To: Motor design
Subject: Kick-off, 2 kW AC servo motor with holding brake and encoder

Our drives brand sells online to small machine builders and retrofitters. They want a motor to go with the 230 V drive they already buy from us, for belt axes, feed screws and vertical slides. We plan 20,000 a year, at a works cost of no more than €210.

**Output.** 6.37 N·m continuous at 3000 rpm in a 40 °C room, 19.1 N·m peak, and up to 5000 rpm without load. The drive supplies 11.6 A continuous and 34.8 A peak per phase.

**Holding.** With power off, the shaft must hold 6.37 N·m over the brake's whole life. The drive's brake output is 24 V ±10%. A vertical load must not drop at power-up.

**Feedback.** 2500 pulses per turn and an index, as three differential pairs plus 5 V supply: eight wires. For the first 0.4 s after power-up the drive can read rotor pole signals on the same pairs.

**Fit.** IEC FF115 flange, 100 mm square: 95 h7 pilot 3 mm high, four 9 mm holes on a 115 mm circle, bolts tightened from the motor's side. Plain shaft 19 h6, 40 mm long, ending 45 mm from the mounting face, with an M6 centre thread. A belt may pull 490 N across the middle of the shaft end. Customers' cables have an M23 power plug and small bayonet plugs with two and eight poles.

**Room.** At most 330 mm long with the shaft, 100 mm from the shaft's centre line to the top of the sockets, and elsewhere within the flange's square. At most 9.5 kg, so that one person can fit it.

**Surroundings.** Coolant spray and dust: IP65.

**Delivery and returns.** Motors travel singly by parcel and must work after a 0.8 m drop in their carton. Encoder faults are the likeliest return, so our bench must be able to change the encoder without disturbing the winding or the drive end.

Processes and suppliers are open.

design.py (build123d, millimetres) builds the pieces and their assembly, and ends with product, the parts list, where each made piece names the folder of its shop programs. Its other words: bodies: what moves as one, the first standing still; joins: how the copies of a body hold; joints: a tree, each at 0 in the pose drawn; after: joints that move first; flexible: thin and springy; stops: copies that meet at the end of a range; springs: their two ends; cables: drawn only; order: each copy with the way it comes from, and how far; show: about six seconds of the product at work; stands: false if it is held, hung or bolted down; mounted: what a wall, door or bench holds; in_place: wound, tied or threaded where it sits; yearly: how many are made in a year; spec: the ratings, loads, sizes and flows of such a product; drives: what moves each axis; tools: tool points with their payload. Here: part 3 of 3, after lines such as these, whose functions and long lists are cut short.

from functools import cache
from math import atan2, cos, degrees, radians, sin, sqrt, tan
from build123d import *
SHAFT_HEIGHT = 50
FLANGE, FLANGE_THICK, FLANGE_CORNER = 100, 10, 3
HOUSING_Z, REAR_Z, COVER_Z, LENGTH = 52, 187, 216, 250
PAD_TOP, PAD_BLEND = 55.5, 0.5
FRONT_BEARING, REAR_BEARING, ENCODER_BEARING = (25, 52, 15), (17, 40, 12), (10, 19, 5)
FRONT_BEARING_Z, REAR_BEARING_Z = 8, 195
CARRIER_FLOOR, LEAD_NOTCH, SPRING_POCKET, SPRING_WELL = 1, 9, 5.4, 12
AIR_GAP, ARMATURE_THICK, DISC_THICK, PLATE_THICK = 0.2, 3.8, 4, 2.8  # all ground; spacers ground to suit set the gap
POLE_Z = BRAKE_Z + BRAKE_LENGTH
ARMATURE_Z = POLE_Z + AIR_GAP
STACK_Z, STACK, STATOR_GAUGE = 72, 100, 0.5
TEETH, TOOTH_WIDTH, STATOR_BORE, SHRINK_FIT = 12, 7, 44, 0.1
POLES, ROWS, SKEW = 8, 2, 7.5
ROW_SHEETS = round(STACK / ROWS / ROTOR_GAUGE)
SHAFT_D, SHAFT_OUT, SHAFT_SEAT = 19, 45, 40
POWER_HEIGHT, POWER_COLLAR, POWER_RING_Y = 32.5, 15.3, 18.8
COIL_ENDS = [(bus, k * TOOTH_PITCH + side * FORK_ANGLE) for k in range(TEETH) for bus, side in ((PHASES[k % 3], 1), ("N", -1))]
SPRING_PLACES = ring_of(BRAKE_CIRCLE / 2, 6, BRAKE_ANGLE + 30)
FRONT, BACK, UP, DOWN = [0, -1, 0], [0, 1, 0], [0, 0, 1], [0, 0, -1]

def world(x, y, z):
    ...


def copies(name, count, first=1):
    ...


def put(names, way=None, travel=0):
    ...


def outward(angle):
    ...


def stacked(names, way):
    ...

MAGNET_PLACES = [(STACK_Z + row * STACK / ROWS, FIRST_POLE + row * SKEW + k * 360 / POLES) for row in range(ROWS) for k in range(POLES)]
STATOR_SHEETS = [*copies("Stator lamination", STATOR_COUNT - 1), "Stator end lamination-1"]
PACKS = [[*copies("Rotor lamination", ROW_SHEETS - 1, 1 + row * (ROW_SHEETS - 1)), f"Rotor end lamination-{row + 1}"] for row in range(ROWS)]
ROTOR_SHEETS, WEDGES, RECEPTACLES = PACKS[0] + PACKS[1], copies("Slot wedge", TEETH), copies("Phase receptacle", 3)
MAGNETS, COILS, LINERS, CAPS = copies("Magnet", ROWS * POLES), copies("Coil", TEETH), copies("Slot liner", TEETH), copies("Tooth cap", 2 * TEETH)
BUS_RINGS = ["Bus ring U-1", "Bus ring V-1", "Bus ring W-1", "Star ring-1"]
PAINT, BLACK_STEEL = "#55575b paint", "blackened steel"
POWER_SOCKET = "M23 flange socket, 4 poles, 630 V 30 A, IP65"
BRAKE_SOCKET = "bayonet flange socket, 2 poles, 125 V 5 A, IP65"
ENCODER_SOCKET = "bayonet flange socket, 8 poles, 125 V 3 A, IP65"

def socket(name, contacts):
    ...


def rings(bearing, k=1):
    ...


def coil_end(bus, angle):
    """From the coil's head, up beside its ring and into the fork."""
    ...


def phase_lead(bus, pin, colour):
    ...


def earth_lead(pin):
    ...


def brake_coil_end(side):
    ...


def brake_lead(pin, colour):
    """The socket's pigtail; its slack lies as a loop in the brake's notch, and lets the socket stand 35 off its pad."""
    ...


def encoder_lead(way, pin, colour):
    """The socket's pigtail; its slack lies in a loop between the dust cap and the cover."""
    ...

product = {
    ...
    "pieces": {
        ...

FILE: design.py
        "Encoder hub": {"folder": "encoder_hub", "material": "stainless steel 303", "finish": "stainless steel"},
        "Encoder board": {"folder": "encoder_board", "material": "FR4", "finish": "green plastic"},
        "Dust cap": {"folder": "dust_cap", "material": "PC", "finish": "black plastic"},
        # the wire, the tape and the resin are bought; the maker winds and pours them
        "Coil": {"bought": "enamelled copper wire 0.67 mm, class 180, 92 turns", "material": "copper", "finish": "copper", "grams": 71},
        "Magnet": {"bought": "NdFeB magnet N38UH, loaf 13.5 x 3.6 x 50", "material": "NdFeB", "finish": "nickel", "grams": 14.5},
        "Magnet band": {"bought": "glass-epoxy banding tape 0.3 mm", "material": "glass fibre", "finish": "#d9cf9c plastic", "grams": 8},
        "Brake coil": {"bought": "self-bonding enamelled copper wire 0.355 mm, 980 turns, taped, 24 V 18 W", "material": "copper", "finish": "copper", "grams": 160},
        "Brake potting": {"bought": "epoxy potting resin", "material": "resin", "finish": "black plastic", "grams": 3},
        "Brake header": {"bought": "wire-to-wire receptacle, 2 poles, 2 mm pitch, keyed, 3 A, 125 C", "material": "PA6", "finish": "#eee8d8 plastic", "grams": 0.2},
        "Brake plug": {"bought": "crimp plug, 2 poles, 2 mm pitch, keyed, friction lock, 3 A, 125 C", "material": "PA6", "finish": "white plastic", "grams": 0.1},
        "Phase receptacle": {"bought": "right-angle crimp receptacle 4.8 x 0.8, barbed, 1.5 mm2, 20 A", "material": "phosphor bronze", "finish": "tin", "grams": 0.7},
        "Pole ring": {"bought": "bonded NdFeB ring 26 x 14 x 1.5, 8 poles on its face, 150 C", "material": "NdFeB", "finish": "black paint", "grams": 3.4},
        "Code disc": {"bought": "reflective glass code disc 28 x 10, 625 lines and index on radius 7.95", "material": "glass", "finish": "chrome", "grams": 1.4},
        "Encoder header": {"bought": "wire-to-board header, 8 poles, 1.25 mm pitch, keyed, 125 C", "material": "PA6", "finish": "#eee8d8 plastic", "grams": 0.3},
        "Encoder plug": {"bought": "crimp plug, 8 poles, 1.25 mm pitch, keyed, friction lock, 125 C", "material": "PA6", "finish": "white plastic", "grams": 0.2},
        # all bearings are sealed and greased for life; cages and seals are left out
        "Front bearing inner ring": {"bought": "BEARING 6205"},
        "Front bearing outer ring": {"bought": "BEARING 6205"},
        "Rear bearing inner ring": {"bought": "BEARING 6203"},
        "Rear bearing outer ring": {"bought": "BEARING 6203"},
        "Encoder bearing inner ring": {"bought": "BEARING 6800"},
        "Encoder bearing outer ring": {"bought": "BEARING 6800"},
        "Shaft seal": {"bought": "radial shaft seal 24 x 35 x 7 NBR", "material": "rubber NBR", "finish": "black rubber", "grams": 6},
        "Circlip": {"bought": "circlip DIN 471 25 x 1.2", "material": "spring steel", "finish": BLACK_STEEL, "flexible": True, "grams": 2},
        "Wave spring": {"bought": "bearing preload wave washer 33 x 39.5 x 0.5, 150 N", "material": "spring steel", "finish": BLACK_STEEL, "flexible": True, "grams": 1.5},
        "Encoder wave washer": {"bought": "bearing preload wave washer 15 x 18.8 x 0.2, 10 N", "material": "spring steel", "finish": "steel", "flexible": True, "grams": 0.2},
        "Stay sleeve": {"bought": "knurled compression limiter 5 x 3.2 x 4.5, stainless", "material": "stainless steel 304", "finish": "stainless steel", "grams": 0.4},
        "Stator pin": {"bought": "ISO2338 3x6", "finish": PAINT},
        "Brake dowel": {"bought": "ISO2338 4x16"},
        "Core key": {"bought": "parallel key DIN 6885 A 4 x 4 x 45", "material": "steel C45", "finish": "steel", "grams": 5.5},
        "Earth washer": {"bought": "DIN137 M4"},
        # the three joints' O-rings are drawn as they sit, stretched 2 to 3%
        "Front O-ring": {"bought": "ORING 90x1.5", "material": "rubber FKM", "finish": "black rubber"},
        "Rear O-ring": {"bought": "ORING 88x1.5", "material": "rubber FKM", "finish": "black rubber"},
        "Cover O-ring": {"bought": "ORING 58x1.5", "material": "rubber FKM", "finish": "black rubber"},
        "Plug O-ring": {"bought": "ORING 20x1.7", "material": "rubber FKM", "finish": "black rubber"},
        "Power foot O-ring": {"bought": "ORING 21x1.5", "material": "rubber FKM", "finish": "black rubber"},
        "Signal foot O-ring": {"bought": "ORING 17x1.5", "material": "rubber FKM", "finish": "black rubber"},
        "Cover screw": {"bought": "ISO4762 M4x10", "finish": PAINT},
        "Brake screw": {"bought": "ISO4762 M4x35"},
        "Centre screw": {"bought": "ISO4762 M4x40"},
        "Plate screw": {"bought": "ISO10642 M3x20"},
        "Stay screw": {"bought": "ISO7045 M3x12"},
        "Encoder screw": {"bought": "ISO7045 M2.5x6"},
        "Phase plug screw": {"bought": "ISO7045 M3x8"},
        "Earth screw": {"bought": "ISO7045 M4x8"},
        "Socket screw": {"bought": "ISO7045 M3x10", "finish": "#2c2d30 paint"},
        "Earth lug": {"bought": "ring terminal M4, 1.5 mm2", "material": "copper", "finish": "tin", "grams": 0.7},
        "Rating label": {"bought": "self-adhesive polyester label 51 x 37", "material": "PET", "finish": "white plastic", "grams": 0.4},
        "Warning label": {"bought": "self-adhesive polyester hot-surface label 30 x 30, 150 C", "material": "PET", "finish": "yellow plastic", "grams": 0.2},
        "Power socket foot": {"bought": POWER_SOCKET, "material": "zinc", "finish": "#38393c paint", "grams": 24},
        "Power socket shell": {"bought": POWER_SOCKET, "material": "zinc", "finish": "nickel", "grams": 16},
        "Power socket insert": {"bought": POWER_SOCKET, "material": "PA6", "finish": "#8a241c plastic", "grams": 5},
        "Power contact": {"bought": POWER_SOCKET, "material": "brass", "finish": "gold", "grams": 1.2},
        "Brake socket foot": {"bought": BRAKE_SOCKET, "material": "zinc", "finish": "#38393c paint", "grams": 16},
        "Brake socket shell": {"bought": BRAKE_SOCKET, "material": "zinc", "finish": "nickel", "grams": 8},
        "Brake socket insert": {"bought": BRAKE_SOCKET, "material": "PA6", "finish": "#7a3a24 plastic", "grams": 1.3},
        "Brake contact": {"bought": BRAKE_SOCKET, "material": "brass", "finish": "gold", "grams": 0.2},
        "Encoder socket foot": {"bought": ENCODER_SOCKET, "material": "zinc", "finish": "#38393c paint", "grams": 16},
        "Encoder socket shell": {"bought": ENCODER_SOCKET, "material": "zinc", "finish": "nickel", "grams": 8},
        "Encoder socket insert": {"bought": ENCODER_SOCKET, "material": "PA6", "finish": "#7a3a24 plastic", "grams": 1.3},
        "Encoder contact": {"bought": ENCODER_SOCKET, "material": "brass", "finish": "gold", "grams": 0.2},
    },
    "bodies": {
        "frame": ["Front shield-1"],
        # the friction disc turns with the rotor, and floats 0.1 along the hub's teeth when the brake lifts
        "rotor": ["Shaft-1", "Circlip-1", "Front bearing inner ring-1", "Rear bearing inner ring-1", *ROTOR_SHEETS, *MAGNETS, "Magnet band-1",
                  *copies("Core key", ROWS), *copies("Balance ring", 2), "Brake hub-1", "Friction disc-1", "Encoder hub-1", "Code disc-1", "Centre screw-1",
                  "Pole ring-1", *copies("Encoder bearing inner ring", 2)],
        "armature": ["Armature-1"],
    },
    "joins": [
        # the die clinches each sheet's pegs into the next
        *[[sheet, following, "crimp"] for pack in (STATOR_SHEETS, *PACKS) for sheet, following in zip(pack, pack[1:])],
        # The pack is wetted with class F epoxy and the hot housing shrunk over it: above 115 C, where the fit eases, the bond
        # carries torque and heat (19.1 N m is 0.015 N/mm2 on it). The bond is named at the shoulder only
        [STATOR_SHEETS[0], "Stator housing-1", "glue"], *[[sheet, "Stator housing-1", "press"] for sheet in STATOR_SHEETS[1:]],
        ["Stator pin-1", "Stator housing-1", "press"],  # the same epoxy seals it
        ["Brake dowel-1", "Front shield-1", "press"],
        *[[sheet, "Shaft-1", "press"] for sheet in ROTOR_SHEETS],
        *[[name, "Shaft-1", "press"] for name in ("Balance ring-1", "Balance ring-2", "Brake hub-1", "Front bearing inner ring-1", "Rear bearing inner ring-1")],
        # a magnet is bonded to every sheet under it; the middle one is named
        *[[name, PACKS[k // POLES][ROW_SHEETS // 2], "glue"] for k, name in enumerate(MAGNETS)],
        *[["Magnet band-1", name, "glue"] for name in MAGNETS],
        # the impregnating varnish bonds the winding
        *[[name, STATOR_SHEETS[0 if k < TEETH else -1], "glue"] for k, name in enumerate(CAPS)],
        *[[COILS[k % TEETH], name, "glue"] for k, name in enumerate(CAPS)],
        *[[liner, coil, "glue"] for liner, coil in zip(LINERS, COILS)],
        *[[wedge, liner, "glue"] for wedge, liner in zip(WEDGES, LINERS)],
        *[["Link ring-1", name, "glue"] for name in CAPS[TEETH:]],
        *[[name, "Link ring-1", "glue"] for name in BUS_RINGS],
        *[[name, "Phase plug-1", "press"] for name in RECEPTACLES],
        # the potting resin bonds the brake's coil
        ["Brake coil-1", "Coil carrier-1", "glue"], ["Brake header-1", "Coil carrier-1", "glue"], ["Coil carrier-1", "Brake body-1", "glue"],
        ["Brake potting-1", "Brake body-1", "glue"], ["Brake plug-1", "Brake header-1", "press"],
        *[[name, "Heat barrier-1", "press"] for name in copies("Stay sleeve", 2)],
        ["Shaft seal-1", "Front shield-1", "press"],
        *[[name, "Encoder hub-1", "press"] for name in copies("Encoder bearing inner ring", 2)],
        *[[name, "Encoder body-1", "glue"] for name in copies("Encoder bearing outer ring", 2)],
        ["Code disc-1", "Encoder hub-1", "glue"], ["Pole ring-1", "Encoder hub-1", "glue"], ["Dust cap-1", "Encoder body-1", "snap"],
        ["Encoder header-1", "Encoder board-1", "solder"], ["Encoder plug-1", "Encoder header-1", "press"],
        ["Encoder hub-1", "Shaft-1", "press"],  # a taper, drawn tight by the centre screw
        ["Rating label-1", "Stator housing-1", "glue"],
        *[[name, "Stator housing-1", "glue"] for name in copies("Warning label", 2)],
        # thread locker
        ["Centre screw-1", "Shaft-1", "glue"],
        *[[name, "Brake body-1", "glue"] for name in copies("Plate screw", 3)],
        *[[name, "Front shield-1", "glue"] for name in copies("Brake screw", 3)],
        *[[name, "Rear shield-1", "glue"] for name in (*copies("Stay screw", 2), *copies("Phase plug screw", 2))],
        *[[name, "Encoder body-1", "glue"] for name in copies("Encoder screw", 4)],
    ],
    "joints": [
        {"name": "shaft", "type": "hinge", "on": "frame", "moves": "rotor", "at": world(0, 0, FRONT_BEARING_Z + FRONT_BEARING[2] / 2), "axis": FRONT,
         "after": {"brake release": AIR_GAP}},
        # the brake's coil pulls the armature, and the springs return it
        {"name": "brake release", "type": "slide", "on": "frame", "moves": "armature", "at": world(0, 0, ARMATURE_Z), "axis": FRONT, "range": [0, AIR_GAP]},
    ],
    "stops": [{"joint": "brake release", "at": 0, "between": ["Armature-1", "Friction disc-1"]},
              {"joint": "brake release", "at": AIR_GAP, "between": ["Armature-1", "Brake body-1"]}],
    "springs": [{"copy": name, "from": ["frame", world(*xy, POLE_Z - SPRING_WELL)], "to": ["armature", world(*xy, ARMATURE_Z)]}
                for name, xy in zip(copies("Brake spring", 6), SPRING_PLACES)],
    "drives": [{"joint": "shaft", "by": ["Coil-1", "Magnet-1"], "rated": 6.37, "peak": 19.1, "speed": 3000 * 6, "brake": True}],

    "tools": [{"on": "Shaft-1", "at": world(0, 0, SHAFT_SEAT / 2 - SHAFT_OUT), "payload_kg": 50}],
    # Supplies, all from the servo drive in its own cabinet, which holds the fuses and the overload protection,
    # and whose safe torque off input is the stop circuit:
    #   230 V three-phase, 11.6 A rated, 34.8 A peak: power socket U, V, W -> leads of 1.5 mm2 -> phase plug -> bus rings -> four coils each -> star ring
    #   protective earth: power socket PE -> lead of 1.5 mm2 -> lug under a screw of its own in the rear shield
    #   24 V DC, 0.75 A, from the drive's brake relay: brake socket 1, 2 -> two leads of 0.14 mm2 -> plug -> brake coil; without power the springs close the brake
    #   5 V DC, 0.1 A: encoder socket 1, 2 -> plug -> encoder board; its line driver sends A+, A-, B+, B-, R+, R- back on pins 3 to 8
    # For the first 0.4 s after power-up the same three pairs carry the pole signals U, V, W, so the drive has torque before the brake lifts.
    "cables": [
        phase_lead("U", 1, "red plastic"), phase_lead("V", 2, "white plastic"), phase_lead("W", 3, "black plastic"), earth_lead(0),
        *[coil_end(bus, angle) for bus, angle in COIL_ENDS],
        brake_lead(0, "red plastic"), brake_lead(1, "black plastic"), brake_coil_end(1), brake_coil_end(-1),
        *[encoder_lead(way, pin, f"{colour} plastic") for way, (pin, colour) in
          enumerate(zip((3, 4, 2, 5, 1, 6, 0, 7), ("yellow", "blue", "orange", "grey", "black", "white", "red", "brown")))],
    ],
    "order": [
        {"group": "stator pack", "steps": stacked(STATOR_SHEETS, BACK)},  # the dies stack and lock their packs
        {"group": "stator", "steps": [
            put("@stator pack"), put(LINERS, BACK, STACK + 10), put(CAPS[:TEETH], FRONT, 10), put(CAPS[TEETH:], BACK, 10),
            {"put": COILS, "in_place": "wound"}, put(WEDGES, BACK, STACK + 15), put("Link ring-1", BACK, 20), put(BUS_RINGS, BACK, 10)]},
        {"group": "housed stator", "steps": [put("Stator housing-1"), put("Stator pin-1", DOWN, 12), put("@stator", BACK, 135),
                                             put("Front O-ring-1", FRONT, 10)]},
        {"group": "coil unit", "steps": [put("Coil carrier-1"), put("Brake header-1", BACK, 10), put("Brake coil-1", BACK, 10)]},
        {"group": "brake", "steps": [
            put("Brake body-1"), put("@coil unit", BACK, 25), {"put": ["Brake potting-1"], "in_place": "poured"},
            put(copies("Brake spring", 6), BACK, 20), put("Armature-1", BACK, 10), put(copies("Brake spacer", 3), BACK, 15),
            put("Friction disc-1", BACK, 15), put("Brake plate-1", BACK, 10), put(copies("Plate screw", 3), BACK, 25)]},
        {"group": "front core", "steps": stacked(PACKS[0], BACK)},
        {"group": "rear core", "steps": stacked(PACKS[1], FRONT)},
        {"group": "rotor", "steps": [
            put("Shaft-1"), put("Balance ring-1", BACK, 150), put(copies("Core key", ROWS), outward(0), 10),
            put("@front core", BACK, 145), put("@rear core", BACK, 95),
            *[put(name, outward(angle), 15) for name, (_, angle) in zip(MAGNETS, MAGNET_PLACES)],
            put("Balance ring-2", BACK, 45), {"put": ["Magnet band-1"], "in_place": "wound"}, put("Brake hub-1", FRONT, 110),
            put(rings("Rear"), BACK, 20)]},
        # The four leads are clipped and screwed fast while the shield lies open on the bench. Their crimped contacts then stand
        # above the pad, where the power socket's insert is clipped on them and its housing pushed over the insert.
        {"group": "rear end", "steps": [
            put("Rear shield-1"), put("Rear O-ring-1", FRONT, 10), put("Cover O-ring-1", BACK, 10),
            put("Phase plug-1", FRONT, 30), put(copies("Phase plug screw", 2), FRONT, 35), put(RECEPTACLES, FRONT, 25),
            put("Earth lug-1", FRONT, 25), put("Earth washer-1", FRONT, 25), put("Earth screw-1", FRONT, 30),
            put("Power foot O-ring-1", UP, 10), put(socket("Power", 4), UP, 15), put(copies("Socket screw", 4), UP, 45),
            put("Wave spring-1", FRONT, 35)]},
        {"group": "barrier", "steps": [put("Heat barrier-1"), put(copies("Stay sleeve", 2), BACK, 10)]},
        {"group": "board", "steps": [put("Encoder board-1"), put("Encoder header-1", BACK, 10)]},
        # the hub stands on its flange, and a sleeve presses the rear bearing by its inner ring up to the shoulder
        {"group": "spindle", "steps": [put("Encoder hub-1"), put(rings("Encoder", 2), FRONT, 30)]},
        # A tube through the body's nose bears up the front inner ring, and the press's stop sets the wave washer's room.
        # The pole ring is glued so that a north pole's edge lies under latch U when the disc's index lies under the sensor.
        {"group": "encoder", "steps": [
            put("Encoder body-1"), put(rings("Encoder", 1), BACK, 20), put("Encoder wave washer-1", BACK, 20),
            put("@spindle", BACK, 35), put("Pole ring-1", BACK, 10), put("Code disc-1", BACK, 10), put("@board", BACK, 10),
            put(copies("Encoder screw", 2, 3), BACK, 10), put("Torque spring-1", FRONT, 25), put(copies("Encoder screw", 2), FRONT, 25)]},
        {"group": "front end", "steps": [
            put("Front shield-1"), put(rings("Front"), BACK, 50), put("Brake dowel-1", BACK, 45), put("Bearing retainer-1", BACK, 35),
            put("@brake", BACK, 35), put(copies("Brake screw", 3), BACK, 55)]},
        # The nest bears up the shaft's end, so that no fitting force passes through the balls. A sleeve presses the inner ring on
        # through the seal's bore; the brake is lifted, and the shield turned until the hub's teeth enter the disc.
        put("@rotor"), put("@front end", FRONT, 110), put("Circlip-1", FRONT, 60),
        put("@housed stator", BACK, 170), put("@rear end", BACK, 35), put(copies("Tie screw", 4), BACK, 205), put("Shaft seal-1", FRONT, 55),
        # with the brake lifted, direct current from U to V holds the rotor; the hub is turned by its slot to the index, and drawn into the taper
        put("@barrier", BACK, 10), put("@encoder", BACK, 25), put(copies("Stay screw", 2), BACK, 30), put("Centre screw-1", BACK, 50),
        put("Dust cap-1", BACK, 15), put("Encoder cover-1", BACK, 30), put(copies("Cover screw", 4), BACK, 50),
        # the plugs on the two small sockets' pigtails go in through the pads' holes
        put(copies("Signal foot O-ring", 2), UP, 10), put("Brake plug-1", UP, 25), put("Encoder plug-1", UP, 30),
        put(socket("Brake", 2), UP, 15), put(socket("Encoder", 8), UP, 30),
        put(copies("Socket screw", 8, 5), UP, 45), put("Plug O-ring-1", UP, 20), put("Rating label-1", outward(180), 10),
        put("Warning label-1", outward(180), 10), put("Warning label-2", outward(0), 10),
    ],
    "show": [{"move": {"brake release": AIR_GAP}, "seconds": 0.3}, {"move": {"shaft": 90}, "seconds": 0.7}, {"move": {"shaft": 180}, "seconds": 0.7},
             {"move": {"shaft": 1080}, "seconds": 2}, {"move": {"shaft": 0}, "seconds": 2}, {"move": {"brake release": 0}, "seconds": 0.3}],
    "stands": False,
    "mounted": ["Front shield-1"],
    "spec": {"grams": 8200, "size": [FLANGE, LENGTH + SHAFT_OUT, SHAFT_HEIGHT + PAD_TOP + POWER_HEIGHT], "volts": 230, "watts": 2000, "ip": 65,
             "mates": [["Front shield-1", "PCD 115"]],
             "loads": [{"joint": "shaft", "newton_metres": 19.1},
                       {"on": "Shaft-1", "newtons": 490, "way": [0, 0, -1], "at": world(0, 0, SHAFT_SEAT / 2 - SHAFT_OUT)}]},
}
